We want to build a small radio-controlled crawler crane with a vacuum lifter for glass, about 60 a year, for glazing firms and the hire companies that serve them. Two or three people now carry panes through finished buildings, and backs and floors suffer. The lifter should take a 180 kg pane off a flat stack, stand it upright and turn it any way round. On the hook I need 165 kg at 5 m from the slewing centre and 990 kg at the shortest reach with the machine set up, and the hook must get at least 4 m high. It should also carry 800 kg of glass on its deck.

It has to get to the window by itself. That means doorways 860 mm wide and 2 m high in the clear, and a goods lift 2.7 m deep that takes 1,500 kg. Loose attachments can travel separately. Fully loaded it may put no more than 60 kPa on the floor on average, with no marks, and it must climb 10 degree site ramps. It works indoors from a 230 V, 16 A socket and outdoors, rain included, with no socket at all. Follow EN 13000 for the overload warnings. Some customers will add a winch later, so leave a place for one with four M10 holes at 180 x 100 mm.

Material and bought parts should stay under 22,000 euros a machine. I'd rather have a few jobs done by hand on site than pay for power on every movement.

# The design

**What the doorway and the 5 m reach ask for**

The two hard cases pull against each other. At 5 m, 165 kg makes 165 x 9.81 x 5 = 8.1 kN·m about the slewing centre. Yet the machine must be narrower than 860 mm and lighter than 1,500 kg. So weight has to sit far back, and the base has to grow once the machine is through the door.

I put the engine, battery and oil tank in a housing behind the column and hang ballast on its sides. The ballast is steel plate, 32 mm thick on each side. Over its bolt heads the machine is 780 mm wide.

**A base that widens**

Each track slides out 160 mm on two box beams, which takes the width from 780 to 1,100 mm. With the boom slewed 25 degrees, a load at 5 m hangs 2.1 m to the side. A fixed 780 mm base sets about 1,250 kg x 0.39 m = 488 kg·m against 165 x 1.72 = 284 kg·m. The run-out sections and the jib, about 115 kg some 1.1 m to the side, take roughly 130 off the first figure. The rollers bear 32 mm inside the track's edge, which takes off 40 more, so only about a tenth is left in hand. Spread, it is 688 against 257, less the same 170.

One ram a side pushes with 25 kN (40 mm bore at 200 bar). Dragging half the machine sideways on rubber takes about 5 kN.

For the 990 kg lift, two jacks in front put their feet about 1.3 m ahead of the slewing centre. The closed boom's head is at 1.26 m, so straight ahead the load hangs inside the base. On the tracks alone it would hang 0.32 m beyond the idlers. The jacks use the same ram as the spread, so one bought part serves four places.

**Tracks for finished floors**

With 800 kg on the deck the machine weighs about 2,100 kg, or 20.6 kN. Two non-marking tracks 180 mm wide, with 1,152 mm between axles, spread that to 50 kPa. A 140 mm track would give 64 kPa and miss the limit.

Each travel drive is rated at 700 N·m on a 137.5 mm pitch radius, so the pair pulls 10.2 kN. A 10 degree ramp takes 3.6 kN, and rolling perhaps 2 kN more.

**Three boom sections and a hand-set jib**

A two-section boom would need one 2.4 m stroke. Its outer section would then be longer than the 2.7 m lift car. Three sections with two 1.2 m strokes close up to fit.

One cylinder moves the middle section, and two leaf chains draw the inner one out and back. A second cylinder would need hoses that follow the boom. The single cylinder is fed through its fixed rod, so no hose moves with the sections.

The cylinder gives 47 kN outwards. Lifting 990 kg at 65 degrees takes about 2 x 990 x 9.81 x 0.906 = 17.6 kN, because the inner section moves twice as far as the cylinder.

The last metre and a half is a jib and a hook tip, set by hand with 20 mm pins. Powered joints there would add cylinders, valves and hoses, and the cost limit rules them out. With 165 kg on the tip, the jib's index pin, 128 mm from the pivot, carries about 20 kN, or 32 MPa in double shear.

The sections are 4.76 mm S355 with a V keel, which centres each one on acetal pads. The inner section has a modulus of about 50 cm³. At the middle section's mouth the load makes 165 x 9.81 x 2.86 = 4.6 kN·m, or 92 MPa, so the sections themselves don't need a dearer high-strength steel.

**Raising and turning the boom**

The luffing cylinder has an 80 mm bore and pushes 100 kN. With the boom level its lever is 251 mm, which gives 25 kN·m; 990 kg at the closed head takes 15.7 kN·m. Its 30 mm pins see 71 MPa in double shear.

For slewing I buy an enclosed worm drive with its own bearing. A cylinder and crank could turn the column, but would still need a slewing bearing and a holding valve. The worm holds the load by itself. On a floor 5 degrees out of level, 990 kg at 1.26 m pulls sideways with about 1.1 kN·m, and the drive gives 1.5 kN·m. Welded stops end the travel at 25 degrees each way; the tracks do the rest of the steering.

**Holding the glass**

Four 300 mm pads work in two separate circuits, each joining two pads that lie diagonally. At 0.6 bar of vacuum one pad is pressed on with 4.2 kN. With friction of 0.5, two pads hold 4.2 kN against a pane's 1.8 kN, so either circuit alone carries it on dry glass. The valves latch, so a flat battery doesn't open them.

Tilt and rotation are by hand, with index pins. A self-locking screw with a crank moves the tilt and holds it at any angle.

**Two power sources, one set of valves**

A 6.3 kW petrol engine drives a 15 l/min pump, which delivers 5 kW at 200 bar. Indoors a 2.2 kW mains motor drives a 5.5 l/min pump from the 16 A socket, and everything moves more slowly. Both feed one nine-section valve bank.

Hoses to the boom rise in a slack loop to a manifold on the column. Holding valves for the boom's cylinders and the jacks, shut valve spools for the spread rams, and brakes in the travel drives keep the machine still without power.

**Plate, tube and turned parts**

At 60 a year, castings and press tools don't pay. The structure is laser-cut and folded plate with sawn box tube, welded. Each boom half is made in two lengths to suit our 1,250 mm brake, and butt welded while it is still open. Most pins, the rollers and the bronze bushes are turned. Cylinders, drives, pumps, valves, controls and vacuum units are bought.

**Building and servicing it**

The track units are built complete and slid into the chassis. The slew drive is screwed up from below before the deck goes on. The ballast, the power pack and the front supports come next, then the column, the nested boom, the hoses and the lifter. Pad adjusters and grease nipples are reached from outside, and a hatch in each track frame opens to the tensioner.

**Check against the brief**

- 180 kg pane, flat to upright and all round: met in movement, missed for standing upright, because under load the pane isn't plumb. The pane hangs 220 mm ahead of the tilt pivot and makes 388 N·m. A 2 kN gas spring would give 151 N·m upright and leave 237 N·m to be lifted by hand, so a screw does the work. On its 76 mm lever the pane takes 5.1 kN, and the screw is rated at 10. It is slow: 90 degrees take about 50 turns of the crank. A loaded lifter may also lean forward by up to 17 degrees. Tilting further back would bring a tall pane against the hook, so the lean needs a counterweight that slides out behind the hanger, and in again before the glass is let go. The pane hangs 0.184 m ahead of the hook and the lifter adds about 3 kg·m, so at 0.6 m behind the hook it would weigh (180 x 0.184 + 3) / 0.6 = 60 kg. Its slide, its lock and a way to keep the glass from being let go while it is out have to be worked out; the model doesn't have it.
- 165 kg at 5 m: the reach is 5.2 m. I estimate tipping at about 210 kg on the tracks alone, only 1.27 times the rating; to be tested. That is too little, so the limiter allows 165 kg there only with both front supports run out and their jacks set. With the tipping edge at 1.3 m instead of 0.94, (210 x 4.26 + 1,250 x 0.36) / 3.9 gives 345 kg straight ahead; slewed 25 degrees, with the feet 0.485 m to the side, (1,250 x 0.485 - 130) / 1.7 gives 280 kg. The lifter's 55 kg or so counts as load, so the pane at 5 m is limited to about 110 kg, less the counterweight's 60 and what larger pads add. The counterweight and the pads hold up the machine's release.
- 990 kg at the shortest reach: met on cylinder force and footing with the boom level; to be proof-loaded. At its lowest, 21 degrees down, the cylinder gives 16.6 kN·m and the load alone takes 15.1, so with the boom's weight nothing is spare. The limiter therefore allows 990 kg only from level upwards.
- Hook height of 4 m: met, 4.8 m at the bare boom's head.
- 800 kg on the deck: to be proof-loaded.
- Doorway: met, 780 mm wide and about 1.65 m high with one jib stowed on the boom.
- Goods lift: met on length, about 2.36 m with the fitted jib, tip and lifter off. I planned for 1,150 kg with the lifter; the pieces now add up to nearer 1,300 kg. That is under 1,500 kg, but must be weighed.
- Floor pressure: met on the tracks, at 50 kPa on that estimated mass, and under the jacks with boards. 10 kN on a bare 110 mm foot would be about 1,050 kPa, so two plywood boards, 450 mm square and 40 mm thick, come with each machine and go under the feet: 10 / (0.45 x 0.45) = 49 kPa. Marking: to be tested for the tracks and the boards; the jack feet are painted steel, so the boards are faced with non-marking rubber underneath. Neither board is drawn yet.
- Ramp: met on pull, 10.2 kN against 5.6. Tipping on the slope isn't shown: it needs the centre of gravity, both empty and with glass on the deck.
- Mains and off-grid working: met off-grid by the engine, and on mains for running: at about 75 % efficiency the 2.2 kW motor draws 2.9 kW, which at a power factor of 0.9 is 14 A of the socket's 16. Its starting current must still be matched to a 16 A breaker. Rain: to be tested for the crane, missed for the lifter: wet glass can lower friction to 0.2, and two pads then hold 1.7 kN, less than the pane. Larger pads are needed, and the model doesn't have them: slip tests on wet glass have to give their size, and their weight counts as load.
- EN 13000: the beacon and horn warn from 90 % of the chart; conformity to be tested.
- Winch place: met. The box above the seat is closed and no spanner reaches into it, so four M10 nuts are welded on the seat, over its holes, before it goes on. The winch is bolted up from below.
- 22,000 euros: not costed; material and bought parts must be priced and added up before release.

The most heavily stressed pieces are the cheeks that carry the middle section's rear pads. I estimate a local 336 MPa at a test load 1.6 times the rating, against a yield of 345 at this thickness. Under 3 % on an estimate doesn't show that they hold: the local stress has to be worked out in detail before release, and the cheeks made deeper or of stronger steel if it stays that high. They get strain gauges on the first machine.

design.py (build123d, millimetres) builds the pieces and their assembly, and ends with product, the parts list, where each made piece names the folder of its shop programs. Its other words: bodies: what moves as one, the first standing still; joins: how the copies of a body hold; joints: a tree, each at 0 in the pose drawn; flexible: thin and springy; stops: copies that meet at the end of a range; loops: pins that close a linkage; couples: gears, screws, belts and cables; rolls: how it runs on the floor; cables: drawn only; order: each copy with the way it comes from, and how far; show: about six seconds of the product at work; along: threaded on before the wire is fixed; bends: pressed aside as the other moves; in_place: wound, tied or threaded where it sits; carries: the load of its use; yearly: how many are made in a year; spec: the ratings, loads, sizes and flows of such a product; drives: what moves each axis; tools: tool points with their payload; unit: two parts of one bought reducer or screw. Part 1 of 9:

FILE: design.py
import math

from build123d import *


def sin(angle):
    return math.sin(math.radians(angle))


def cos(angle):
    return math.cos(math.radians(angle))


def tan(angle):
    return math.tan(math.radians(angle))


def polar(radius, angle, centre=(0, 0)):
    return centre[0] + radius * cos(angle), centre[1] + radius * sin(angle)


def circle_of(count, radius, first=0, centre=(0, 0)):
    return [polar(radius, first + 360 / count * k, centre) for k in range(count)]


def rect(x0, x1, y0, y1, r=0):
    return [(x0, y0, r), (x1, y0, r), (x1, y1, r), (x0, y1, r)]


def centred(x, y, r=0):
    return rect(-x, x, -y, y, r)


def square(size, r=0, centre=(0, 0), angle=0):
    return [(*corner, r) for corner in circle_of(4, size / math.sqrt(2), 45 + angle, centre)]


def slot(centre, length, width, angle):
    half, r = length / 2, width / 2
    return [(*polar(b, angle + 90, polar(a, angle, centre)), r - 0.5) for a, b in ((-half, -r), (half, -r), (half, r), (-half, r))]


def corners(x, y):
    return [(a * x, b * y) for a in SIDES for b in SIDES]


def eased(points, r):
    return [(x, y, r) for x, y in points]


def both_ends(half):
    """A turned profile from the half of it that lies above z = 0."""
    return half + [(r, -z, *rest) for r, z, *rest in reversed(half)]


def sleeve_profile(bore, d, half):
    return both_ends([(bore / 2, half, 0.5), (d / 2, half, 0.5)])


def aim(point, direction, x=None):
    """The place whose z axis starts at a point."""
    return Plane(origin=point, z_dir=direction, x_dir=x).location


def along(start, end):
    """The place whose x axis runs between two points of a side view."""
    return Pos(start[0], 0, start[1]) * Rot(0, -math.degrees(math.atan2(end[1] - start[1], end[0] - start[0])), 0)


def on_side(point, y, side):
    """The place at a point of the side view, y from the middle, whose z axis looks outward."""
    return aim((point[0], side * y, point[1]), (0, side, 0), FORE)


# Stock plate
T2, T3, T4, T5, T6, T8, T10, T13, T16, T19, T51 = 1.9, 3.04, 3.42, 4.76, 6.35, 7.94, 9.53, 12.7, 15.88, 19.05, 50.8
SIDES = RIGHT_HAND, LEFT_HAND = -1, 1
FORE, AFT, LEFT, RIGHT, UP, DOWN = (1, 0, 0), (-1, 0, 0), (0, 1, 0), (0, -1, 0), (0, 0, 1), (0, 0, -1)
FLAT, SIDE, ACROSS = Plane.XY, Plane.XZ, Plane.YZ
THROUGH, SLIP = 3000, 0.2  # a cut that goes right through, and the play of a tube in the window that it is welded into
CUT = Mode.SUBTRACT

SPREAD, SLEW, LUFF, JIB_ANGLE, TIP_ANGLE, LIFTER_YAW, LIFTER_LEAN = 110, -1.5, 9, 25, -60, 36, 7
RAKE = 1.6  # the chassis stands nose down on its track frames

# Standard parts. Screws in tapped holes are set with thread locker, and 42CrMo4 bar is bought quenched and tempered
PITCH = {3: 0.5, 6: 1, 8: 1.25, 10: 1.5, 12: 1.75, 16: 2, 20: 2.5}
TAP_DRILL = {6: 5, 8: 6.8, 10: 8.5, 12: 10.2}
CLEAR = {3: 3.4, 6: 6.6, 8: 9, 10: 11, 12: 13.5, 16: 17.5}
HEX_HEAD = {6: (10, 4), 8: (13, 5.3), 10: (16, 6.4), 12: (18, 7.5), 16: (24, 10), 20: (30, 12.5)}  # ISO 4017: flats, height
CAP_HEAD = {6: (10, 5), 8: (13, 6), 10: (16, 8), 12: (18, 10), 16: (24, 14)}  # ISO 4762: diameter, key
BUTTON_HEAD = {3: (5.7, 1.65, 2), 6: (10.5, 3.3, 4), 8: (14, 4.4, 5), 10: (17.5, 5.5, 6)}  # ISO 7380: diameter, height, key
LOCK_NUT = {6: (5.2, 7), 8: (6.8, 9.2), 10: (8.4, 11.4), 12: (10.8, 14.4), 16: (14.8, 19.6)}  # ISO 7040: hexagon, whole height
THIN_NUT = {10: 5, 12: 6, 20: 10}  # ISO 4035: height
RIVET_NUT = 9, 11.5, 8  # M6: diameter, length as set, thread. The bulb that it throws behind the wall is left off
WASHER, BROAD_WASHER = {12: (13, 24, 2.5), 16: (17, 30, 3), 20: (21, 37, 3), 24: (25, 44, 4)}, (13, 37, 3)  # ISO 7089, and ISO 7093 for M12
BEARING_BORE, BEARING_D, BEARING_W, RING_GAP = 25, 52, 15, (33.6, 34.2)  # 6205-2RS
FIT = 0.01  # bearing seats are k5 and N7

# Short rams: the same one spreads each track and lowers each support. The U-cups, guide bands and wipers of all cylinders are left off
RAM_D, RAM_BORE, RAM_ROD, RAM_STROKE, RAM_CLOSED = 50, 40, 28, 160, 275
RAM_FLOOR, RAM_PISTON_LEN, RAM_HEAD, RAM_EYE = 36, 22, 254, 16  # along the ram from its base pin
RAM_NECK = RAM_FLOOR + RAM_PISTON_LEN + RAM_STROKE
PORT, PORT_LEN, PORT_SPOT, FITTING = (10, 1), 8, 20, 24  # M10x1 oil ports to ISO 9974, with their spot face, and the height of a stud coupling
PORT_IN, PORT_FACE = 9, RAM_D / 2 - 1  # the ports lie in the solid base and head
RAM_PORTS = RAM_FLOOR - PORT_IN, RAM_NECK + PORT_IN
CLEVIS_D, CLEVIS_GRIP, LUG_HEIGHT, LUG_R = 16, 63.5, 30, 18
LUG_X = (CLEVIS_GRIP - T16) / 2
PLAY = 0.03  # a side, on pistons, rods and pins


def bore_profile(bore, rod, floor, neck, head):
    """The room in a cylinder, with the pocket at each end that its port opens into."""
    pocket, ring = PORT_IN + 5, rod / 2 + 1.5
    return [(0, floor - pocket), (5, floor - pocket), (5, floor), (bore / 2, floor), (bore / 2, neck), (ring, neck), (ring, neck + pocket), (rod / 2 + PLAY, neck + pocket), (rod / 2 + PLAY, head), (0, head)]


def rod_profile(bore, rod, piston, end):
    return [(0, 0), (bore / 2 - PLAY, 0, 1), (bore / 2 - PLAY, piston, 1), (rod / 2, piston), (rod / 2, end, 1), (0, end)]


CLIP_D, CLIP_GROOVE, CLIP_T = 23, 12, 1.3  # DIN 6799
CLIP_AT = CLEVIS_GRIP + 0.8
CLEVIS_PIN = [(0, 4), (11, 4, 1), (11, 0), (CLEVIS_D / 2 - 0.1, 0), (CLEVIS_D / 2 - 0.1, -CLIP_AT), (CLIP_GROOVE / 2, -CLIP_AT), (CLIP_GROOVE / 2, -CLIP_AT - CLIP_T - 0.05),
              (CLEVIS_D / 2 - 0.1, -CLIP_AT - CLIP_T - 0.05), (CLEVIS_D / 2 - 0.1, -CLIP_AT - 5, 1), (0, -CLIP_AT - 5)]

# Track units: rubber track 180 x 72 x 44
TRACK_WIDTH, LINK, LINKS, TEETH = 180, 72, 44, 12
CLOSED_Y, SPREAD_TRAVEL = 300, 160
TRACK_Y = CLOSED_Y + SPREAD
SPROCKET_X, AXLE_Z = -215, 165
WHEELBASE = (LINKS - TEETH) * LINK / 2
IDLER_X = SPROCKET_X + WHEELBASE
PITCH_R, BELT_IN, BELT_OUT = TEETH * LINK / 2 / math.pi, 130, 150
TREAD_LUG = [(-25, BELT_OUT - 4), (25, BELT_OUT - 4), (18, AXLE_Z), (-18, AXLE_Z)]
HORN, HORN_Y = [(-15, BELT_IN + 4), (-6, 108), (6, 108), (15, BELT_IN + 4)], (14, 32)
DRIVE_HOLE = 40, 24
TOOTH, ROOT_R = [(126, -15), (147, -7), (147, 7), (126, 15)], BELT_IN - 0.1
ROLLER_R, ROLLER_HALF, ROLLER_WAIST = 70, 58, (44, 35)
ROLLER_Z = AXLE_Z - BELT_IN + ROLLER_R
ROLLERS = [(30 + 255 * k, ROLLER_Z) for k in range(3)]
FRAME_HALF, FRAME_REAR, FRAME_NOSE, FRAME_LOW, FRAME_TOP = 62, -55, 925, 80, 242
FRAME_LID_END, THRUST_X = 805, 615
FRAME_SEAM = THRUST_X + T13 / 2
FRAME_OUTER = [(FRAME_REAR, FRAME_LOW, 5), (FRAME_SEAM - 1, FRAME_LOW), (FRAME_SEAM - 1, FRAME_TOP), (FRAME_REAR, FRAME_TOP, 5)]
FRAME_GUARD = [(FRAME_SEAM + 1, FRAME_LOW), (FRAME_NOSE, FRAME_LOW, 40), (FRAME_NOSE, FRAME_TOP, 5), (FRAME_SEAM + 1, FRAME_TOP)]
FRAME_INNER = [(SPROCKET_X - 105, AXLE_Z - 105, 100), (SPROCKET_X + 110, AXLE_Z - 105, 40), (FRAME_REAR, FRAME_LOW, 40), (FRAME_NOSE, FRAME_LOW, 40), (FRAME_NOSE, 258, 30),
               (FRAME_REAR, 258, 40), (SPROCKET_X + 110, AXLE_Z + 105, 40), (SPROCKET_X - 105, AXLE_Z + 105, 100)]
DRIVE_DOUBLER = [(SPROCKET_X - 100, AXLE_Z - 100, 95), (SPROCKET_X + 108, AXLE_Z - 100, 40), (FRAME_REAR, FRAME_LOW + 5, 40), (5, FRAME_LOW + 5, 5), (5, 130, 10), (80, 150, 10), (80, 253, 10),
                 (FRAME_REAR, 253, 40), (SPROCKET_X + 108, AXLE_Z + 100, 40), (SPROCKET_X - 100, AXLE_Z + 100, 95)]  # carries the track's pull into the box of the frame
HATCH, HATCH_SCREWS = rect(440, 600, 186, 240, 6), [(452, 198), (588, 198)]
HATCH_OPENING = rect(468, 572, 194, 228, 8)
FORK_X, FORK_HALF, FORK_Y, FORK_SCREW = 775, 30, FRAME_HALF - 0.5, 18
ARM_Y = FORK_Y - T16 / 2
GUIDE_X, GUIDE_W, IDLER_HUB, AXLE_END = (700, 920), 14, 35, 20
GUIDE_Z = FORK_HALF + 0.3 + T10 / 2
GUIDE_WELDS = [rect(x - 15, x + 15, AXLE_Z + s * GUIDE_Z - 3.5, AXLE_Z + s * GUIDE_Z + 3.5, 2) for x in (730, 860) for s in SIDES]  # plug welds
SKID = [(215, FRAME_TOP), (605, FRAME_TOP), (560, AXLE_Z + BELT_IN - 2, 60), (260, AXLE_Z + BELT_IN - 2, 60)]  # bears the track's upper run, between its horns
ADJUSTER_LEN, ADJUSTER_SCREWS = FORK_X - T16 - THRUST_X - T13, [(-25, 0), (25, 0)]
MOTOR_D, DRUM_D, DRUM_END, CASE_SCREWS, DRUM_SCREWS = 144, 160, 72, circle_of(6, 86, 30), circle_of(8, 92)
SEAT_R, JOURNAL_R = BEARING_D / 2 - FIT / 2, BEARING_BORE / 2 + FIT / 2
ROLLER = both_ends([(22, ROLLER_HALF - BEARING_W), (SEAT_R, ROLLER_HALF - BEARING_W), (SEAT_R, ROLLER_HALF, 0.5), (ROLLER_R, ROLLER_HALF, 3), (ROLLER_R, ROLLER_WAIST[1]), ROLLER_WAIST])
ROLLER_AXLE = both_ends([(0, FRAME_HALF), (JOURNAL_R, FRAME_HALF, 1), (JOURNAL_R, ROLLER_HALF - BEARING_W), (15.5, ROLLER_HALF - BEARING_W)])
IDLER = both_ends([(22, IDLER_HUB - BEARING_W), (SEAT_R, IDLER_HUB - BEARING_W), (SEAT_R, IDLER_HUB, 0.5), (42, IDLER_HUB, 2), (42, 12), (ROOT_R, 12, 3)])
IDLER_AXLE = both_ends([(0, FORK_Y - 1), (AXLE_END / 2 - PLAY, FORK_Y - 1, 1), (AXLE_END / 2 - PLAY, FORK_Y - T16), (JOURNAL_R, FORK_Y - T16, 0.5), (JOURNAL_R, IDLER_HUB - BEARING_W), (15.5, IDLER_HUB - BEARING_W)])
AXLE_THREAD = 26
SPACER_BORE, SPACER_D, END_PLAY = BEARING_BORE + 0.2, 31, 0.1  # a spacer outside each inner ring takes the side load to the frame or the fork
ROLLER_SPACER, IDLER_SPACER = (sleeve_profile(SPACER_BORE, SPACER_D, (gap - END_PLAY) / 2) for gap in (FRAME_HALF - ROLLER_HALF, FORK_Y - T16 - IDLER_HUB))
BEAM, SLEEVE = (63.5, 4.76, 9), (76.2, 4.76, 12)  # box tubes: width, wall, corner. A beam has 1.6 a side in its sleeve, for the tubes' own tolerance, the weld seam and the paint
BEAM_LEN, BEAM_Z, BEAM_X = 420, 224, {RIGHT_HAND: (130, 700), LEFT_HAND: (215, 785)}
RAM_X = {RIGHT_HAND: 390, LEFT_HAND: 525}
FRAME_FACE = TRACK_Y - FRAME_HALF - T10


def link_place(run):
    """The place on the line between the track's two axles whose z axis looks out at a length along its pitch line."""
    half, turn = LINKS * LINK / 2, 0
    if run >= half:
        run, turn = run - half, 180
    return Rot(0, turn, 0) * Pos(min(run, WHEELBASE) - WHEELBASE / 2, 0, 0) * Rot(0, math.degrees(max(run - WHEELBASE, 0) / PITCH_R), 0)

# Chassis and deck
HULL_HALF, HULL_LOW, HULL_TOP, HULL_REAR, HULL_NOSE, BULKHEAD_X = 200, 178, 416, -160, 1054, -60
HULL_IN, HULL_FLOOR = HULL_HALF - T6, HULL_LOW + T5
SLEEVE_HALF = HULL_HALF + 7
DECK_Z, DECK_HALF, DECK_NOSE, DECK_LOW, MAT = HULL_TOP + T19, 375, 1076, 397, 4
DECK_UNDER = DECK_Z - MAT - T3
BEARER, BEARER_X, BEARER_HALF = (31.75, 3.175, 5), (240, 630, 1020), 365
STUD_PITCH = 44
SEAT_Z, SEAT_NOSE, DECK_WELL, STUB_END = DECK_UNDER - BEARER[0], 256, 190, 105  # the deck lies on the hull's sides
SEAT_UNDER, WORM_NOTCH = SEAT_Z - T19, (-45, 135)
RAM_Z = HULL_FLOOR + LUG_HEIGHT
RAM_BASE_Y = CLOSED_Y - FRAME_HALF - T10 - LUG_HEIGHT - RAM_CLOSED
# A rib beside each lug spreads the ram's thrust across the floor. It is notched for the pin, and stops short of the hull's sides to let water by
RAM_RIB_HALF, RAM_RIB_HIGH, RAM_RIB_TOE, RAM_RIB_CREST, PIN_NOTCH = 185, 36, 6, 45, 13
RAM_RIB = [(-RAM_RIB_HALF, 0), (RAM_RIB_HALF, 0), (RAM_RIB_HALF, RAM_RIB_TOE), (RAM_BASE_Y + RAM_RIB_CREST, RAM_RIB_HIGH), (RAM_BASE_Y - RAM_RIB_CREST, RAM_RIB_HIGH), (-RAM_RIB_HALF, RAM_RIB_TOE)]
BAY_HALF, BAY_REAR, BAY_FRONT, BAY_LOW, ARCH_Z, ARCH_X = 343, -940, -163, 272, 368, (-440, -344)
REAR_BEARER_X = BAY_FRONT + BEARER[0] / 2  # a short bearer on each side of the hull, welded along the bay's front
DECK_SCREWS = [(x, s * 320) for x in (*BEARER_X, REAR_BEARER_X) for s in SIDES]
BAY_FLOOR, ARCH_FLOOR = BAY_LOW + T5, ARCH_Z + T5
FLOOR_LINE = [(BAY_REAR, BAY_LOW), (ARCH_X[0], BAY_LOW), (ARCH_X[1], ARCH_Z), (BAY_FRONT, ARCH_Z)]
HULL_SIDE = [(HULL_REAR, BAY_LOW), (-125, BAY_LOW, 20), (BULKHEAD_X, HULL_LOW), (HULL_NOSE, HULL_LOW), (HULL_NOSE, DECK_UNDER),
             (WORM_NOTCH[1], DECK_UNDER), (WORM_NOTCH[1] - 20, SEAT_Z, 10), (WORM_NOTCH[0] + 20, SEAT_Z, 10), (WORM_NOTCH[0], DECK_UNDER), (HULL_REAR, DECK_UNDER)]
RAIL_Y = 140
RAIL = [(BULKHEAD_X, HULL_LOW), (BULKHEAD_X, SEAT_UNDER), (HULL_REAR, SEAT_UNDER), (HULL_REAR, ARCH_Z), (ARCH_X[1] + 7, ARCH_Z, 12), (ARCH_X[0] + 7, BAY_LOW), (-900, BAY_LOW), (-900, 255), (-760, 255, 200), (-560, 195, 400), (-380, HULL_LOW, 400)]
HOSE_WAY, RAIL_WAY, NOSE_WAY = (0, 315), (-310, 270), (110, 375)
RAIL_WINDOWS = [eased(corner, 5) for corner in ([(-675, 250), (-528, 250), (-498, 204)], [(-504, 250), (-406, 250), (-452, 196)], [(-424, 198), (-374, 254), (-326, 198)])]
COLUMN_WAY = -112, -169
SUPPORT_SCREWS = [(y, 290 + z) for y, z in corners(150, 32)]

# Slew drive: 9 inch, worm 61 to 1. It stands on a seat that is sunk below the deck, which is cut out round the worm and its motor
SLEW_RATIO, SLEW_R, SLEW_CASE, SLEW_TOP, RACE_R, SLEW_BORE = 61, 158, 90, 108, 111, 145
SLEW_SCREWS, COLUMN_SCREWS, SLEW_THREAD = circle_of(12, 135, 15), circle_of(8, 87.5, 22.5), 30
WORM_ANGLE, WORM_Y, WORM_Z, WORM_D, WORM_HALF, WORM_CASE = 45, 175, 54, 64, 170, 92
WORM = Rot(0, 0, WORM_ANGLE) * aim((0, -WORM_Y, WORM_Z), FORE, LEFT)
WORM_STEPS = [(-228, 42), (-180, 54), (125, 54), (150, 74), (205, 74), (228, 44), (360, 44)]  # along the worm, and half the width
WORM_BOLTS = -70, 25, 120  # along the worm's case
WORM_WAY = [(*polar(s * half - WORM_Y, WORM_ANGLE + 90, polar(run, WORM_ANGLE)), 8) for s in SIDES for run, half in WORM_STEPS[::-s]]
SAE_A, SAE_PILOT, SAE_FLANGE = [(-53.2, 0), (53.2, 0)], 82.55, 18  # SAE J744 A two-bolt motor flange
MOTOR_FLANGE, MOTOR_SHAFT, MOTOR_KEY = [(-75, 0, 14), (0, -62, 47), (75, 0, 14), (0, 62, 47)], 25, rect(-4, 4, 0, 15.5)  # key 8 x 7
MOTOR_PAD, RELIEF_AT, RELIEF, RELIEF_SCREWS = 37, 88, (60, 60, 35), [(0, -20), (0, 20)]  # the cross-port relief valve under the motor
ENCODER_D, ENCODER_LEN, ENCODER_SCREWS = 58, 42, [(-37, 0), (37, 0)]


def over_worm(x, y):
    """Whether a stud of the mat would stand in or by the deck's cut-out."""
    run, off = x * cos(WORM_ANGLE) + y * sin(WORM_ANGLE), y * cos(WORM_ANGLE) - x * sin(WORM_ANGLE) + WORM_Y
    return any(a - 20 < run < b + 20 and abs(off) < max(near, far) + 20 for (a, near), (b, far) in zip(WORM_STEPS, WORM_STEPS[1:]))


# Front supports
SUPPORT_AT, SUPPORT_LEAN, SUPPORT_HALF, SUPPORT_TRAVEL = (1245, 285), 15, 295, 150
LEG, LEG_Y, LEG_PIN, LEG_TOP, LEG_END, LEG_PORT_D = BEAM, 335, 155, 25, 246, 24
SUPPORT_BEAM_LEN = LEG_Y - LEG[0] / 2 - 5
SUPPORT_FACE, BRACKET_Y, LOCK_Y = HULL_NOSE + 2 * T16, 110, 245
SUPPORT_COLLAR = 108, 35  # width and corner: it keeps the sleeve's mouth from spreading under the beam
KEEPER_Y, KEEPER_SLOT, KEEPER_LEN = 270, 9, SUPPORT_TRAVEL - 0.6  # a screw under the sleeve runs in a slot in the beam and keeps it from coming out
KEEPER_RUN = [KEEPER_Y - LEG_Y + LEG[0] / 2 - y for y in (0, SUPPORT_TRAVEL)]
ON_SLEEVE = [(*polar(b, SUPPORT_LEAN + 90, polar(a, SUPPORT_LEAN, SUPPORT_AT)), r) for a, b, r in ((20, -54, 6), (20, 0, 0), (-25, 24, 0), (-60, 24, 0))]
BRACKET = [(SUPPORT_FACE, 335), (SUPPORT_FACE, 200), (SUPPORT_FACE + 20, 200, 8), (1190, 222, 30), *ON_SLEEVE]
FOOT_D, LOCK_VALVE_Z, LOCK_VALVE_SCREWS = 110, 105, [(0, 75), (0, 135)]
FOOT_LUG_X = LUG_X - WASHER[16][2] / 2  # the foot's lugs close on the rod, and a washer makes up the pin's grip
FOOT_PIN = FOOT_LUG_X + T16 / 2 + WASHER[16][2]
LEG_SHIELD = eased([(-20, 22), (45, 22), (85, 55), (85, 205), (45, 238), (-20, 238)], 6)  # guards the lock valve and its pipes
LOCK_VALVE_DEPTH, LOCK_VALVE_GRIP, LOCK_PORT_Y = 40, 30, 30  # the valve stands on edge, with its screws sunk
LOCK_PORTS = [(LOCK_PORT_Y, LOCK_VALVE_Z + s * 15) for s in SIDES]  # the two unions pass in front of the sleeve's collar, and a spanner goes between them
# Each jack hangs on a load pin, which reads what its foot bears whatever oil is trapped. A switch on the sleeve sees the beam's end pass as the support comes right out
LOAD_PIN_HEAD, LOAD_PIN_FLAG, FLAG_SCREW, SUPPORT_SWITCH_Y = (26, 22), 4, 26, 142
AMPLIFIER_AT, AMPLIFIER, AMPLIFIER_SCREWS = (74, 77), (10, 18, 20), [(0, -11), (0, 11)]  # half width, half height, depth

# Index plunger M16x1.5 with 12 of thread and an 8 mm pin. A welded boss makes up the thread in a thin wall
PLUNGER_THREAD, PLUNGER_LEN, PLUNGER_PIN, PLUNGER_STROKE, PLUNGER_BOSS = (16, 1.5), 12, 8, 8, 30

# Engine housing
BAY_TOP, KNEE_Z, BROW_X = 868, 640, -288
PANEL_X, PANEL_LOW, TAIL_Z, DOOR_TOP = (-640, -720), 792, 722, 660
BAY_SIDE = [*FLOOR_LINE, (BAY_FRONT, KNEE_Z), (BROW_X, BAY_TOP), (PANEL_X[0], BAY_TOP), (PANEL_X[1], PANEL_LOW), (BAY_REAR, TAIL_Z)]
BROW = Plane(origin=(BAY_FRONT, 0, KNEE_Z), x_dir=LEFT, z_dir=(BAY_TOP - KNEE_Z, 0, BAY_FRONT - BROW_X))
PANEL = Plane(origin=(sum(PANEL_X) / 2, 0, (BAY_TOP + PANEL_LOW) / 2), x_dir=RIGHT, z_dir=(PANEL_LOW - BAY_TOP, 0, PANEL_X[0] - PANEL_X[1]))
SHELF = Plane(origin=((PANEL_X[1] + BAY_REAR) / 2, 0, (PANEL_LOW + TAIL_Z) / 2), x_dir=RIGHT, z_dir=(TAIL_Z - PANEL_LOW, 0, PANEL_X[1] - BAY_REAR))
RAMP = Plane(origin=(sum(ARCH_X) / 2, 0, (BAY_LOW + ARCH_Z) / 2), x_dir=RIGHT, z_dir=(-1, 0, 1))
# The engine's fan draws outside air through the floor and a duct of its own, and an electric fan blows the bay's air out through the shelf
DUCT_Y, DUCT_TOP, DUCT_RUN, INTAKE_D, INTAKE_SEAL = -293, 540, (-884, -450), 146, (186, 12)
AIR_SLOTS = [rect(x - 46, x + 46, 6 - BAY_HALF, DUCT_Y - 6, 6) for x in range(-826, -500, 106)]
VENT_AT, VENT_PLATE, VENT_OPENING, VENT_SLOT, VENT_SCREWS, FAN_D, FAN_DEPTH = (-221, 0), (109, 79), (88, 58), 10, corners(97, 67), 150, 52
TRIM_T, TRIM_GRIP = 2.5, 7  # edge trim round the hose way in the floor
LOW_VENTS = [[(190, 578), (280, 578), (190, 502)], [(292, 560), (292, 480), (198, 480)], [(190, 458), (280, 458), (190, 385)]]
HIGH_VENTS = [[(55, 205), (125, 205), (55, 112)], [(145, 195), (145, 92), (68, 92)]]
TAIL_BAR, TAIL_BAR_Z = (50.8, 3.175, 6), (327, DOOR_TOP)
DOOR_HALF, DOOR_LOW, DOOR_SCREW_Y, DOOR_LATCH_Y, BAR_SCREW_Z = 272, 320, 180, -228, 12
SILL_VENT, TAILPIPE_WAY = [(-305, BAY_LOW - 1), (305, BAY_LOW - 1), (DOOR_HALF, 300, 5), (-DOOR_HALF, 300, 5)], rect(-331, 0, 572, DOOR_TOP + 20, 8)
COVER_Y, BROW_FLANGE = (-300, 0, 300), 45
COVER_SCREWS = [(BROW_X - 28, y) for y in COVER_Y]
LIP_SCREWS = [(y, DOOR_TOP + BAR_SCREW_Z) for y in (DOOR_LATCH_Y - 15, DOOR_LATCH_Y + 15, *COVER_Y[1:])]
DOOR_SCREWS = [(s * DOOR_SCREW_Y, z - e * BAR_SCREW_Z) for s in SIDES for e, z in zip(SIDES, TAIL_BAR_Z)]
CONTROL_D, CONTROLS = 22.3, {"gauge": (-232, 0), "key": (-100, 0), "stop": (0, 0), "pilot": (-283, 0)}  # 22 mm panel holes
PANEL_THREAD, GROMMET_HOLE = (22, 1.5), 20
RECEIVER_AT, RECEIVER, RECEIVER_SCREWS, RECEIVER_WAY = (-478, -228), (195, 195, 90), corners(75, 75), 50
INLET_AT, INLET_SCREWS, INLET_WAY = (-250, 95), [(0, -20), (0, 30)], (-245, 225)
BREAKER_AT, BREAKER, BREAKER_FLAP, BREAKER_SCREWS, EARTH_AT = (200, 95), (28, 55, 70), (18, 24), [(0, -42), (0, 42)], (275, 95)
CRADLE_AT, CRADLE = (195, -15), (130, 135, 55)
BEACON_AT, BEACON, HORN_AT, HORN_SCREWS, HORN_DROP = (-385, 270), (70, 80), (-375, 60), [(0, -20), (0, 20)], 52  # the horn sounds through the brow's vents

BALLAST = [(-975, 305, 8), (-938, 272, 8), (-405, 272, 5), (-330, 368, 160), (-188, 368, 4), (-188, 435, 4), (-156, 475, 10), (-150, 680, 120), (-338, 903, 90), (-750, 1008, 45), (-1012, 888, 85), (-935, 405, 60)]
BALLAST_GRIPS = [slot((-802, 920), 122, 44, 25), slot((-422, 866), 120, 44, -14)]
BALLAST_NOTCHES = [[(x - 42, 262), (x + 42, 262), (x + 14, 303, 10), (x - 14, 303, 10)] for x in (-820, -508)]
DIAMOND = [(-88, 60), (0, 38), (88, -60), (0, -38)]
DIAMONDS_AT = [(-825, 810), (-682, 773), (-278, 667)]
BIG_RECESS, LOW_RECESS = [(-628, 802), (-422, 748), (-248, 558), (-450, 615)], [(-528, 378), (-425, 478), (-268, 478), (-365, 378)]
BALLAST_VENTS = [[(-595, 782), (-430, 738), (-372, 674), (-540, 720)], [(-500, 682), (-340, 638), (-280, 578), (-445, 624)]]
SIDE_VENTS = [[(-452, 440), (-422, 468), (-292, 468), (-320, 440)], [(-505, 388), (-478, 415), (-348, 415), (-375, 388)]]
BALLAST_BOLTS, BALLAST_FACE = [(-473, 786), (-215, 402), (-557, 297), (-685, 298)], BAY_HALF + T5 + 2 * T10 + T13
PEG = 25, BALLAST_FACE - BAY_HALF - 0.5  # the plates hang on welded pegs, which the bolts screw into from outside
BALLAST_PEG = [(6, 0), (PEG[0] / 2, 0, 0.5), (PEG[0] / 2, PEG[1], 2), (6, PEG[1])]

# Power pack. The engine's and the pumps' shafts turn and are keyed, but are drawn as part of their cases
ENGINE_AT, MOUNT_H, ENGINE_FEET, CRANK_Z, PTO_Y = (-680, -118), 25, corners(80, 75), 125, 110
STARTER, EXHAUST, EXHAUST_D, SILENCER_Y, TAILPIPE_Y = (112, 150), (-110, 300), 26, 140, 177
SHAFT_Z = BAY_FLOOR + MOUNT_H + CRANK_Z
FUEL_AT, FUEL_TANK, FUEL_SCREWS = (-828, 92), (60, 55, 340), corners(40, 35)  # half length, half width, height
SPILL_CUP, SPILL_CUP_D, FUEL_DRAIN, DRAIN_HOLE = (-78, 413), 110, (FUEL_AT[0], 157), 13  # the cup round the cap and the tank's vent both drain below the floor
SHIELD, SHIELD_TOP = [(-886, 18), (-752, 18), (-752, 150)], 610  # between the tank and the engine
FUEL_HATCH_AT, FUEL_HATCH_D, FUEL_OPENING = (-10, 0), 176, 150
BELL_LEN, BELL_SCREWS, PUMP_SCREWS, PTO_D, PUMP_SHAFT = 90, circle_of(4, 63.5, 45), [(-36, 0), (36, 0)], 25.4, 12  # SAE J609 flange and 1 inch shaft
TANK_AT, TANK, TANK_FOOT = (-668, 253), (190, 85, 250), 32  # half length, half width, height
TANK_SCREWS = corners(TANK[0] + 21, 60)
SUCTION_AT = -18, -48
MAINS_X, MAINS_SCREWS, FILTER_X, FILLER_X, TANK_THREAD = 90, corners(62, 62), -45, -135, (24, 1.5)
VALVES_AT, VALVE_SLICES, SLICE, VALVE_SCREWS = (-262, -92), 9, 36, corners(35, 195)
VALVE_PORTS, INLET_PORTS, VALVE_HEIGHT, COIL_TOP = (35, 70), (-28, 0, 28), 95, 160
BATTERY_AT, BATTERY, STRAP_FOOT = (-258, 230), (125, 165, 175), 27
STRAP_SCREWS = [(0, s * (BATTERY[1] / 2 + 16)) for s in SIDES]
BOARD, BOARD_T, BOARD_HOLES, BOARD_AT, SPACER = (120, 80), 1.6, [(x, y) for x in (-55, 0, 55) for y in (-35, 35)], (-370, 700), 10
SOCKETS = {"battery": (-40, -24), "contactor": (-16, -24), "dump valve": (14, -24), "receiver": (38, -24), "key": (-38, 24), "stop": (-16, 24), "gauge": (14, 24), "engine": (36, 24)}
BOX, BOX_WALL, BOX_BACK, BOX_FOOT, BOX_SCREWS, LID_SCREWS = (80, 60, 78), 6, 5, 4, [(-90, 0), (90, 0)], corners(75, 55)  # the board's sealed case
GLAND, GLAND_Z = (12, 1.5), (46, 66)  # the low sockets' wires leave by the first row, the high ones' by the second
GLANDS = {**{name: (x, GLAND_Z[y > 0]) for name, (x, y) in SOCKETS.items()}, "earth": (SOCKETS["battery"][0] - 20, GLAND_Z[0])}
CHARGER = 80, 50, 60  # across the bay from the board
SPREAD_SWITCH_Y, SENSOR_BOX_AT, SENSOR_BOX, SENSOR_BOX_SCREWS, SENSOR_PITCH = 42, (930, 110), (104, 20, 30), [(-94, 0), (94, 0)], 22  # the limiter's inputs


def floor_way(grown):
    return rect(-200 - grown, 260 + grown, -48 - grown, 48 + grown, 20 + grown)

# Column
PIVOT, TOE_PIN, COLUMN_HALF = (-360, 1135), (217, 566), 60
COLUMN_IN, COLUMN_FOOT = COLUMN_HALF - T10, SEAT_Z + SLEW_TOP + T19
COLUMN_SIDE = [(-94, COLUMN_FOOT), (135, COLUMN_FOOT), (150, 529), (258, 529, 30), (258, 603, 30), (0, 829, 60), (-190, 1070, 15), (-372, 1192, 35), (-424, 1138, 35), (-94, 660, 200)]
COLUMN_BACK = [(-58, COLUMN_FOOT), (-58, 622), (-372, 1077)]
COLUMN_FRONT = [(56, COLUMN_FOOT), (56, 703), (-205, 1062)]
PLUG_WELDS = [rect(x - 5, x + 5, 578, 600, 2) for x in (COLUMN_BACK[0][0] + T6 / 2, COLUMN_FRONT[0][0] - T6 / 2)]
BACK_WAY = (-320, 1002)
FRONT_WINDOW = rect(272, 312, -38, 38, 4)  # along the front plate from its bend
SLEW_LIMIT, STOP_Y, STOP_HALF = 25, 180, 20  # a tongue on the column's base meets a stop on each side
STOP_TONGUE = [(STOP_HALF, 122, 10), (STOP_HALF, STOP_Y + 10, 2), (-STOP_HALF, STOP_Y + 10, 2), (-STOP_HALF, 122, 10)]
SLEW_STOP = [(0, 0), (60, 0), (30, SLEW_TOP + T19 - 1, 5), (0, SLEW_TOP + T19 - 1)]
COLUMN_BASE = [(-122, -122, 60), (138, -122, 40), (138, 122, 40), *STOP_TONGUE, (-122, 122, 60)]
GUSSET_X, GUSSET = -14, [(0, 0), (56, 0), (56, 20), (10, 140), (0, 140)]
WEIGHT = [(-358, 1066, 6), (-256, 1062, 6), (-86, 884, 6), (-184, 815, 6)]
WEIGHT_BOLTS = [(-278, 1018), (-182, 902)]
# The manifold's eight banjos stand in a ring on its face, and four plugged drillings pair them. Angles are those of the side view
MANIFOLD_AT, MANIFOLD, MANIFOLD_TURN, MANIFOLD_SCREWS = (-66, 770), (114, 114.3, 31.75), 260, [(-18, 0), (18, 0)]
MANIFOLD_R, MANIFOLD_PORT, GALLERY_D, GALLERY_Z, PLUG_LEN = 44, 15, 9, 13, 8
MANIFOLD_PORTS = circle_of(8, MANIFOLD_R, 22.5)
GALLERIES = [(x, y) for x, y in MANIFOLD_PORTS if x < 0]  # each is drilled from the block's lower end to the further of its two ports
FEEDS = {"telescope": ((192.5, 237.5), (237.5, 255)), "luff": ((282.5, 270), (327.5, 285))}  # a port's place on the ring, and the way that its banjo points
OUTLETS = {"telescope": ((147.5, 200), (102.5, 168)), "luff": ((57.5, -5), (12.5, -35))}

# Main pins and their bushes
PIN_D, BUSH_D, BUSH_LEN, BOSS_D, CAP_THREAD = 30, 36, 30, 50.8, 20
BUSH = [(r, z, 0.5) for r, z in ((PIN_D / 2 + 0.05, 0), (BUSH_D / 2 + 0.04, 0), (BUSH_D / 2 + 0.04, BUSH_LEN), (PIN_D / 2 + 0.05, BUSH_LEN))]
PIN_CAP = [(CLEAR[10] / 2, 0), (20, 0), (20, 5, 1.5), (CLEAR[10] / 2, 5)]
BOOM_HALF = 70
CHEEK_OUT = BOOM_HALF + T10
PIVOT_HALF = CHEEK_OUT + T5


def pin_profile(half):
    return [(0, -half - 5), (20, -half - 5, 1.5), (20, -half), (PIN_D / 2 - PLAY, -half), (PIN_D / 2 - PLAY, half, 1), (0, half)]


def boss_profile(d, half):
    """A hub with a seat for a bush in each end."""
    return both_ends([(PIN_D / 2 + 1.5, half - BUSH_LEN), (BUSH_D / 2, half - BUSH_LEN), (BUSH_D / 2, half, 0.5), (d / 2, half, 1)])


def grease_at(half):
    """Where a hub's nipple feeds the room between its bushes."""
    return half - BUSH_LEN - 10


# Luffing cylinder
LUFF_RANGE, ROD_PIN = (-21, 65), (282, 2)
LUFF_D, LUFF_BORE, LUFF_ROD, LUFF_STROKE = 92, 80, 45, 384
EYE_D, TOE_EYE_HALF, ROD_EYE_HALF = 63.5, COLUMN_IN - 0.5, BOOM_HALF - 0.5
LUFF_FOOT, LUFF_FLOOR, LUFF_PISTON_LEN, LUFF_HEAD = 22, 46, 36, 512  # along the cylinder from its lower pin
LUFF_NECK = LUFF_FLOOR + LUFF_PISTON_LEN + LUFF_STROKE
LUFF_PORTS = LUFF_FLOOR - PORT_IN, LUFF_NECK + PORT_IN
BANJO, BANJO_STUD, BANJO_H, BANJO_REACH, UNION = (14, 1.5), 12, 24, 40, 20  # M14x1.5 ports to ISO 9974 in welded bosses
BANJO_FACE = LUFF_D / 2 + 12
PIPE_X = BANJO_FACE + BANJO_H / 2
PAD_Z, VALVE_PAD, HOLDING_SCREWS, HOLDING_VALVE = 320, (40, 150), [(0, -55), (0, 55)], (64, 150, 45)
HOLDING_PORTS = [(-30, 22), (10, 22), (45, 22)]  # the sensor's and the two hoses'


def rod_pin_at(luff):
    return polar(ROD_PIN[1], luff + 90, polar(ROD_PIN[0], luff, PIVOT))


LUFF_LEN = math.dist(TOE_PIN, rod_pin_at(LUFF))
LUFF_ROD_LEN = 517  # from the piston's face to the eye's centre

# Boom, measured along it and up from its pivot. A section is (half width, top, keel)
KEEL_ANGLE, SHOULDER_R, KEEL_R = 30, 8, 5
WALL, PAD_T, TOP_PAD_T, KEEL_PLAY, PAD_PLAY = T5, 8, 16, 0.15, 0.5  # a section rests on its keel; its top and sides have room for the folding
STROKE = 1200


def nested(section):
    half, top, keel = section
    return half - WALL - PAD_T - PAD_PLAY, top - WALL - TOP_PAD_T - PAD_PLAY, keel + (WALL + PAD_T + KEEL_PLAY) / cos(KEEL_ANGLE)


def chine(section):
    """The height at which a section's side meets its keel."""
    return section[2] + section[0] * tan(KEEL_ANGLE)


def keel_face(section, side):
    """The outside of one slope of a keel, with x along the boom and the origin at the middle of the slope."""
    y = section[0] / 2
    return Plane(origin=(0, side * y, section[2] + y * tan(KEEL_ANGLE)), x_dir=FORE, z_dir=(0, side * sin(KEEL_ANGLE), -cos(KEEL_ANGLE)))


def inside(section):
    half, top, keel = section
    return half - WALL, top - WALL, keel + WALL / cos(KEEL_ANGLE)


def pentagon(section, top):
    """A plate that fills a section up to a height."""
    room = inside(section)
    return [(0, room[2], 6), (room[0], chine(room), 6), (room[0], top, 10), (-room[0], top, 10), (-room[0], chine(room), 6)]


OUTER = (BOOM_HALF, 240, 36)
MIDDLE = nested(OUTER)
INNER = nested(MIDDLE)
# Each half of a section is two lengths, to suit a 40 tonne, 1250 brake. They are butt welded from both sides and ground flush while the half is open
OUTER_RUN, MIDDLE_RUN, INNER_RUN = (-267, 500, 1378), (-168, 700, 1562), (-72, 780, 1645)
OUTER_TAIL_CUT = [(-400, 225), (-267, 225), (-170, 88), (-170, 0), (-400, 0)]
# Two thick cheeks run on from the middle section's end plate over the bulkhead. They carry its top pads, 349 behind the keel pads at full stroke, and the tail pulley
MIDDLE_FOOT, BULKHEAD_TOP, TAIL_END, TONGUE = -100, 143, -253, (147, 200)
MIDDLE_TAIL_CUTS = [[(-400, TONGUE[0]), (-133, TONGUE[0], 40), (MIDDLE_FOOT, 110, 10), (MIDDLE_FOOT, 0), (-400, 0)], [(-400, TONGUE[1]), (MIDDLE_FOOT, TONGUE[1], 5), (MIDDLE_FOOT, 400), (-400, 400)]]
TAIL_CHEEK = [(TAIL_END, MIDDLE[1]), (TAIL_END, 205, 8), (-210, TONGUE[0], 15), (MIDDLE_FOOT, TONGUE[0]), (MIDDLE_FOOT, MIDDLE[1])]
TAIL_HALF = MIDDLE[0] - WALL  # over the two cheeks
OUTER_MOUTH_CUT = [(1268, 400), (1268, 225), (1378, 88), (1500, 88), (1500, 400)]
MIDDLE_MOUTH_CUT = [(1515, 400), (1515, 205), (1567, 142), (1700, 142), (1700, 400)]
CHEEK = [(-66, 8, 30), (-22, -64, 35), (70, -28, 100), (200, -22, 150), (322, -60, 35), (610, 190, 16), (315, 195, 60), (214, 335, 28), (140, 205, 60), (54, 124, 60)]
CHEEK_SLOT, LIFTING_EYE = eased([(215, 122), (240, 166), (485, 166), (435, 122)], 8), (214, 272)
FIXTURE_HOLES = [(239, 30), (327, 18)]
DOUBLER = [(-57, 8, 26), (-18, -55, 30), (70, -21, 90), (200, -15, 100), (240, -12, 8), (160, 95, 20), (45, 100, 40)]
OUTER_COLLAR = [(999, 224, 10), (1116, 85, 5), (1380, 85, 5), (1200, 316, 25), (1069, 316, 20)]
MIDDLE_COLLAR = [(1292, 215, 10), (1400, 92, 5), (1562, 92, 5), (1562, 148, 10), (1450, 290, 25), (1338, 290, 20)]
MIDDLE_DOUBLER = [(1301, 214, 8), (1403, 98, 4), (1442, 98, 4), (1442, 126, 20), (1497, 176, 20), (1524, 187, 4), (1446, 283, 20), (1342, 283, 15)]  # cut back for the heel of the jib
OUTER_PADS, MIDDLE_PADS, SIDE_PAD_D = [(1237, 194), (1290, 126)], [(1467, 169)], 17
OUTER_WRAP, MIDDLE_WRAP, KEEL_PAD, KEEL_SCREWS = (1125, 1378), (1406, 1562), (80, 38), (-25, 25)
KEEL_GREASE = -KEEL_PAD[0] / 2 - 12  # a nipple behind each keel pad
INSERT = 7, 6  # brass inserts in the keel pads
TOP_PAD, TOP_PAD_IN, TOP_SCREWS, SINK = (70, 30), 14.5, [(-20, -4), (20, -4)], 2.3  # the top pads bear in the corners
PUCK_D, PEG_D = 28, 12  # the pucks lie loose on their pegs, shut in by the section round them
TAIL_PAD_X, PUCK_AT = 37, {MIDDLE: (-55, 150), INNER: (-27, 125)}  # the top pads from each tail, and the pucks
TAIL_SCREWS, TAIL_THREAD = [(x, 0) for x, _ in TOP_SCREWS], 8
PUCK = [(0, -WALL + 0.2), (PEG_D / 2 - 0.15, -WALL + 0.2, 0.5), (PEG_D / 2 - 0.15, 0), (PUCK_D / 2, 0), (PUCK_D / 2, PAD_T, 1), (0, PAD_T)]
PAD_SCREW_LEN, PAD_WAY, PAD_SPIGOT, PAD_KEY = 35, 22, (12, 6), 10  # each side pad is pressed into the tip of an M20 adjuster, which passes clear through the section's wall
PAD_TIP = WALL + PAD_PLAY - KEEL_PLAY  # from a section's outside in to the adjuster's tip
SIDE_PAD = [(0, 0.5 - PAD_SPIGOT[1]), (PAD_SPIGOT[0] / 2 + 0.04, 0.5 - PAD_SPIGOT[1], 0.5), (PAD_SPIGOT[0] / 2 + 0.04, 0), (SIDE_PAD_D / 2, 0), (SIDE_PAD_D / 2, PAD_T, 1), (0, PAD_T)]
PAD_ADJUSTER = [(PAD_KEY / 2, -PAD_SCREW_LEN), (10, -PAD_SCREW_LEN, 1.5), (10, 0, 1.5), (PAD_SPIGOT[0] / 2, 0), (PAD_SPIGOT[0] / 2, -PAD_SPIGOT[1]), (PAD_KEY / 2, -PAD_SPIGOT[1])]
MIDDLE_OUT = MIDDLE[0] + T5 + T8
CHAIN_R, CHAIN_D, CHAIN_HALF, CHAIN_PIN, CHAIN_TAKE_UP, CHAIN_LUG = 38, 12, 11, 5.1, 15, 50  # leaf chain BL444, on treads of 5 pitches
COMB_Y, COMB_SLOT, COMB_DEPTH, COMB_PIN = 4.25, 4.4, 15, 6.3  # ISO 4347 anchor: an inner link's two pairs of plates lie in the slots, its pin under half a pitch from the face
CHAIN_CLIP = 4, 9, 0.7  # DIN 6799 4
HEAD_PULLEY, TAIL_PULLEY = (1391, INNER[1] + T13 / 2 + CHAIN_R), (-190, OUTER[1] - WALL - T13 / 2 - CHAIN_R)
PULLEY_HALF, PULLEY_HUB, PULLEY_AXLE, PULLEY_BUSH = 14, 38, 25, (28, 20)
HEAD_HUB, TAIL_HUB = TAIL_HALF - 0.5, TAIL_HALF - T19 - 0.5  # half lengths: the long hubs bring the load to the ends of the axles
CIRCLIP = 23.9, 34, 1.2  # DIN 471 for a 25 shaft
BRIDGE_X, ANCHOR_BLOCK_X, ANCHOR_PIN_X, BLOCK_SCREWS = 1150, 1239, -27, [(0, -14), (0, 14)]  # the retracting chain is 125 pitches long
TELE_Z, TELE_D, TELE_BORE, TELE_ROD, TELE_LEN, TELE_SCREWS = 111, 65, 55, 30, 1330, corners(40, 19)
BULKHEAD_FACE, ROD_BLOCK, ROD_STUD, ROD_PORT_Y = -136, (56, 44, 18), (30, 1.5), 17
ROD_PORT_X, ROD_SHOULDER = BULKHEAD_FACE + ROD_BLOCK[2] / 2, BULKHEAD_FACE - MIDDLE_FOOT
ROD_PORT_Z, LONG_STUD = TELE_Z - ROD_BLOCK[1] / 2, (14, 55)  # long couplings bring the rod's two unions out below the keel, where a spanner reaches them
TELE_VALVE_X, TELE_VALVE, TELE_VALVE_SCREWS, TELE_PORTS = -166, (54, 30, 30), [(0, -20), (0, 20)], (-39, -13, 13, 39)  # the holding valve on the tail: half length, half width, height
ROD_NECK, ROD_FLOAT = (32, T19 + 0.3), 1.5  # the nut is tight on the rod's neck, which floats in the bulkhead, so the pads and not the gland carry the section
TAIL_COVER_SCREWS, TAIL_COVER_LOW, COVER_SPACER = [(-250, s * 15) for s in SIDES], [(s * 18, 66) for s in SIDES], 15
TAIL_COVER_X = BULKHEAD_FACE - T19 - COVER_SPACER
SIDE_COVER, SIDE_COVER_SCREWS, SIDE_OPENING = eased([(-219, 168), (-160, 88), (2, 88), (70, 168)], 5), [(-196, 157), (-135, 99), (-2, 104), (46, 157)], rect(-122, -76, 100, 136, 8)
RIB_Z, RIB_W, RIB_RUNS = 137, 8, ((240, 440), (562, 1062))
WINCH_SEAT, WINCH_RIBS = rect(740, 995, -72, 72, 8), (750, 985)
WINCH_HALF, WINCH_LOW = BOOM_HALF - 6, OUTER[2] - 6
WINCH_BOLTS, WINCH_NUT = [(sum(WINCH_RIBS) / 2 + x, y) for x, y in corners(90, 50)], (17, 10)  # the nuts' flats and height
SKIRT_TOP = OUTER[2] + WINCH_HALF * tan(KEEL_ANGLE)
WINCH_SKIRT = [(WINCH_RIBS[0] - 4, WINCH_LOW), (WINCH_RIBS[1] + 4, WINCH_LOW), (WINCH_RIBS[1] + 4, 55, 15), (WINCH_RIBS[1] + 22, SKIRT_TOP), (WINCH_RIBS[0] - 22, SKIRT_TOP), (WINCH_RIBS[0] - 4, 55, 15)]
TAIL_TAB, TAIL_TAB_Y = [(-75, OUTER[1]), (-15, OUTER[1]), (-15, 278, 5), (-75, 278, 5)], -54  # shields the lamp's wire from the stowed jib
TIE_PLATE_X, TIE_HALF, TIE_HOLES = -166, 45, [(-28, 16), (0, 16), (28, 16)]  # the wires are tied to it under the tail
MIDDLE_BRIDGE_X, BRIDGE_BOLTS, BRIDGE_TOP, GUARD_TOP = 1447, [(s * 26, 254) for s in SIDES], 270, 286  # ties the middle collar, and holds a guard that keeps the chain on its pulley
STOWAGE, STUD_LEN = [(137, 188), (660, 188)], 32

CANISTER_AT, CANISTER_D, CANISTER_RUN, CANISTER_SCREWS = (-120, 203), 88, (-250, 100), [(-100, 152), (20, 152)]
COVER_FACE = BOOM_HALF + T2
REEL_AT, REEL, REEL_WIRE_Y, WIRE_POST = (-40, 205), (96, 80, 46), 102, (1345, 205)  # the length and angle sensor, across from the canister
LUG_T, LAMP_AT, MAGNET_H, MAGNET_SEAT = 5.5, (1115, 213), 22, 10
AXLE_R, AXLE_CLIP = PULLEY_AXLE / 2 - 0.05, TAIL_HALF + 0.3
HEAD_AXLE = [(0, -MIDDLE_OUT - 5), (20, -MIDDLE_OUT - 5, 1.5), (20, -MIDDLE_OUT), (AXLE_R, -MIDDLE_OUT), (AXLE_R, MIDDLE_OUT, 1), (0, MIDDLE_OUT)]
TAIL_AXLE = [(0, -TAIL_HALF - 4), (16, -TAIL_HALF - 4, 1), (16, -TAIL_HALF), (AXLE_R, -TAIL_HALF), (AXLE_R, AXLE_CLIP), (CIRCLIP[0] / 2, AXLE_CLIP), (CIRCLIP[0] / 2, AXLE_CLIP + 1.3),
             (AXLE_R, AXLE_CLIP + 1.3), (AXLE_R, AXLE_CLIP + 4.5, 1), (0, AXLE_CLIP + 4.5)]


def pulley_profile(half):
    (seat, length), hub, tread = PULLEY_BUSH, PULLEY_HUB / 2, CHAIN_HALF + 0.5
    return both_ends([(PULLEY_AXLE / 2 + 0.5, half - length), (seat / 2, half - length), (seat / 2, half, 0.5), (hub, half, 2),
                      (hub, PULLEY_HALF), (CHAIN_R + 2, PULLEY_HALF, 0.5), (CHAIN_R + 2, tread), (CHAIN_R - CHAIN_D / 2, tread)])


# Jibs and hook tip, each measured from its own pivot
HEAD_PIN, JIB_LEN, TIP_LEN, INDEX_R, LUG_ANGLE, JIB_PIN_D = (1620, 130), 1060, 515, 128, -80, 20
JIB_STEPS, TIP_STEPS = (25, 0, -30, -65), (-15, -37.5, -60)
INDEX = polar(INDEX_R, LUG_ANGLE)
JIB = (INNER[0], 58, -76)
NOSE_X, NOSE_PLATE = INNER_RUN[2] - HEAD_PIN[0], rect(-JIB[0], JIB[0], -102, 24)  # closes the lower part of the tube and ties the two lugs
JIB_RUN, JOGGLE = (170, JIB_LEN + NOSE_X), (178, 278)
FORK_IN = INNER[0] + T19 + 0.6
FORK_OUT = FORK_IN + T6
HEAD_LUG = [(-58, 44, 5), (-58, 33), (-6, -45, 20), (-6, -155, 27), (52, -155, 27), (52, -50, 20), (66, -14, 10), (14, 44, 10)]
JIB_CHEEK = [(-22, 46, 35), (-90, -75, 60), (-62, -168, 45), (48, -168, 25), (400, 8, 22), (385, 46, 10)]
TIP_SIDE = [(-60, 38, 38), (28, -170, 35), (TIP_LEN + 27, -24, 22), (TIP_LEN + 27, 26, 22)]
TIP_WINDOW = eased([(190, -78), (228, -2), (425, -20)], 7)
TIP_TOP, TIP_BOTTOM = [(78, 29), (470, 22)], [(175, -122), (465, -40)]
TIP_NOTCHES = [[polar(rise * s, lean + 90, polar(run, lean, start)) for run, rise, _ in rect(x - 12, x + 12, 0, 15)]  # the edges are notched for welds to the two plates
               for (start, end), s in ((TIP_TOP, 1), (TIP_BOTTOM, -1)) for lean in [math.degrees(math.atan2(end[1] - start[1], end[0] - start[0]))] for x in (16, math.dist(start, end) - 16)]
STOWED_JIB, REST_X, REST_Z, REST_Y = (-45, 341), (490, 925), 32, JIB[0] + 0.6
REST_HOLES = [(STOWED_JIB[0] + x, STOWED_JIB[1] - REST_Z) for x in REST_X]
REST_RIB = BRIDGE_X - T13 / 2, 276  # the rests run on to the bridge as ribs, over the middle section's top pads at full stroke
REST = [(375, OUTER[1]), (REST_RIB[0], OUTER[1]), REST_RIB, (932, REST_RIB[1], 20), (912, 334, 22), (850, 334, 22), (805, 268, 30), (520, 268, 30), (475, 334, 22), (413, 334, 22)]
KNOB_THREAD, WIRE_D, CLIP_HOLE, REST_OUT = 14, 4, 4.5, REST_Y + T6
R_CLIP = [(-22, 0), (46, 0, 8.9), (46, 18, 8.9), (27, 18, 8), (10, 7.3, 4), (0, 14.3, 6), (-10, 7.3, 4), (-21, 14)]
PIN_HEAD, PIN_DRAW = 14, 165


def clip_at(half):
    return 2 * half + WIRE_D / 2 + 0.4


def jib_pin_profile(half):
    return [(0, PIN_HEAD), (14, PIN_HEAD, 1), (14, 0), (JIB_PIN_D / 2 - 0.1, 0), (JIB_PIN_D / 2 - 0.1, -clip_at(half) - 10, 2), (0, -clip_at(half) - 10)]


STOWAGE_STUD = [(0, 0), (JIB_PIN_D / 2 - 0.1, 0, 0.5), (JIB_PIN_D / 2 - 0.1, STUD_LEN, 1), (0, STUD_LEN)]

# Sling and vacuum lifter, measured from the sling bolt: x toward the pads, z up the hanger
SLING_LEN, SLING_T, SLING_TOP, SLING_LOW, SLING_BOLT, SLING_EYE, THIMBLE_D = 348, 9, (5, 46), (0.4, 17.4), 16, 14, 22
HANGER, HANGER_X, HANGER_RUN, HANGER_BOLTS = (38.1, 4.76, 8), -95, (-450, 18), (0, -40, -370, -425)
HANGER_OUT = HANGER[0] / 2 + T6
HANGER_HEAD = [(-116, 21, 8), (-116, -60, 8), (-75, -60, 10), (-48, -23, 30), (23, -23, 21), (23, 21, 21)]
TILT_AT, TILT_D, LATCH_R = (-36, -517), 12, 58
LATCH_AT, LATCH_FLAT = (polar(LATCH_R, angle, TILT_AT) for angle in (205, 295))
LATCH_THREAD, LATCH_LEN, LATCH_PIN, LATCH_HOLE, LATCH_STROKE, LATCH_BOSS = (24, 1.5), 15.5, 16, 16.5, 12, 40  # a heavy index plunger, whose pin passes right through the lug
# A hand-cranked screw moves the tilt and locks itself wherever it is left, so that the latch is drawn without load.
# It pushes the lifter upright: its lever is longest there and short when the pane lies flat
STRUT_FOOT, STRUT_CRANK, STRUT_Y, STRUT_PIN_D, STRUT_EYE_D = (HANGER_X, -75), (80, 197), 48, 22, 14
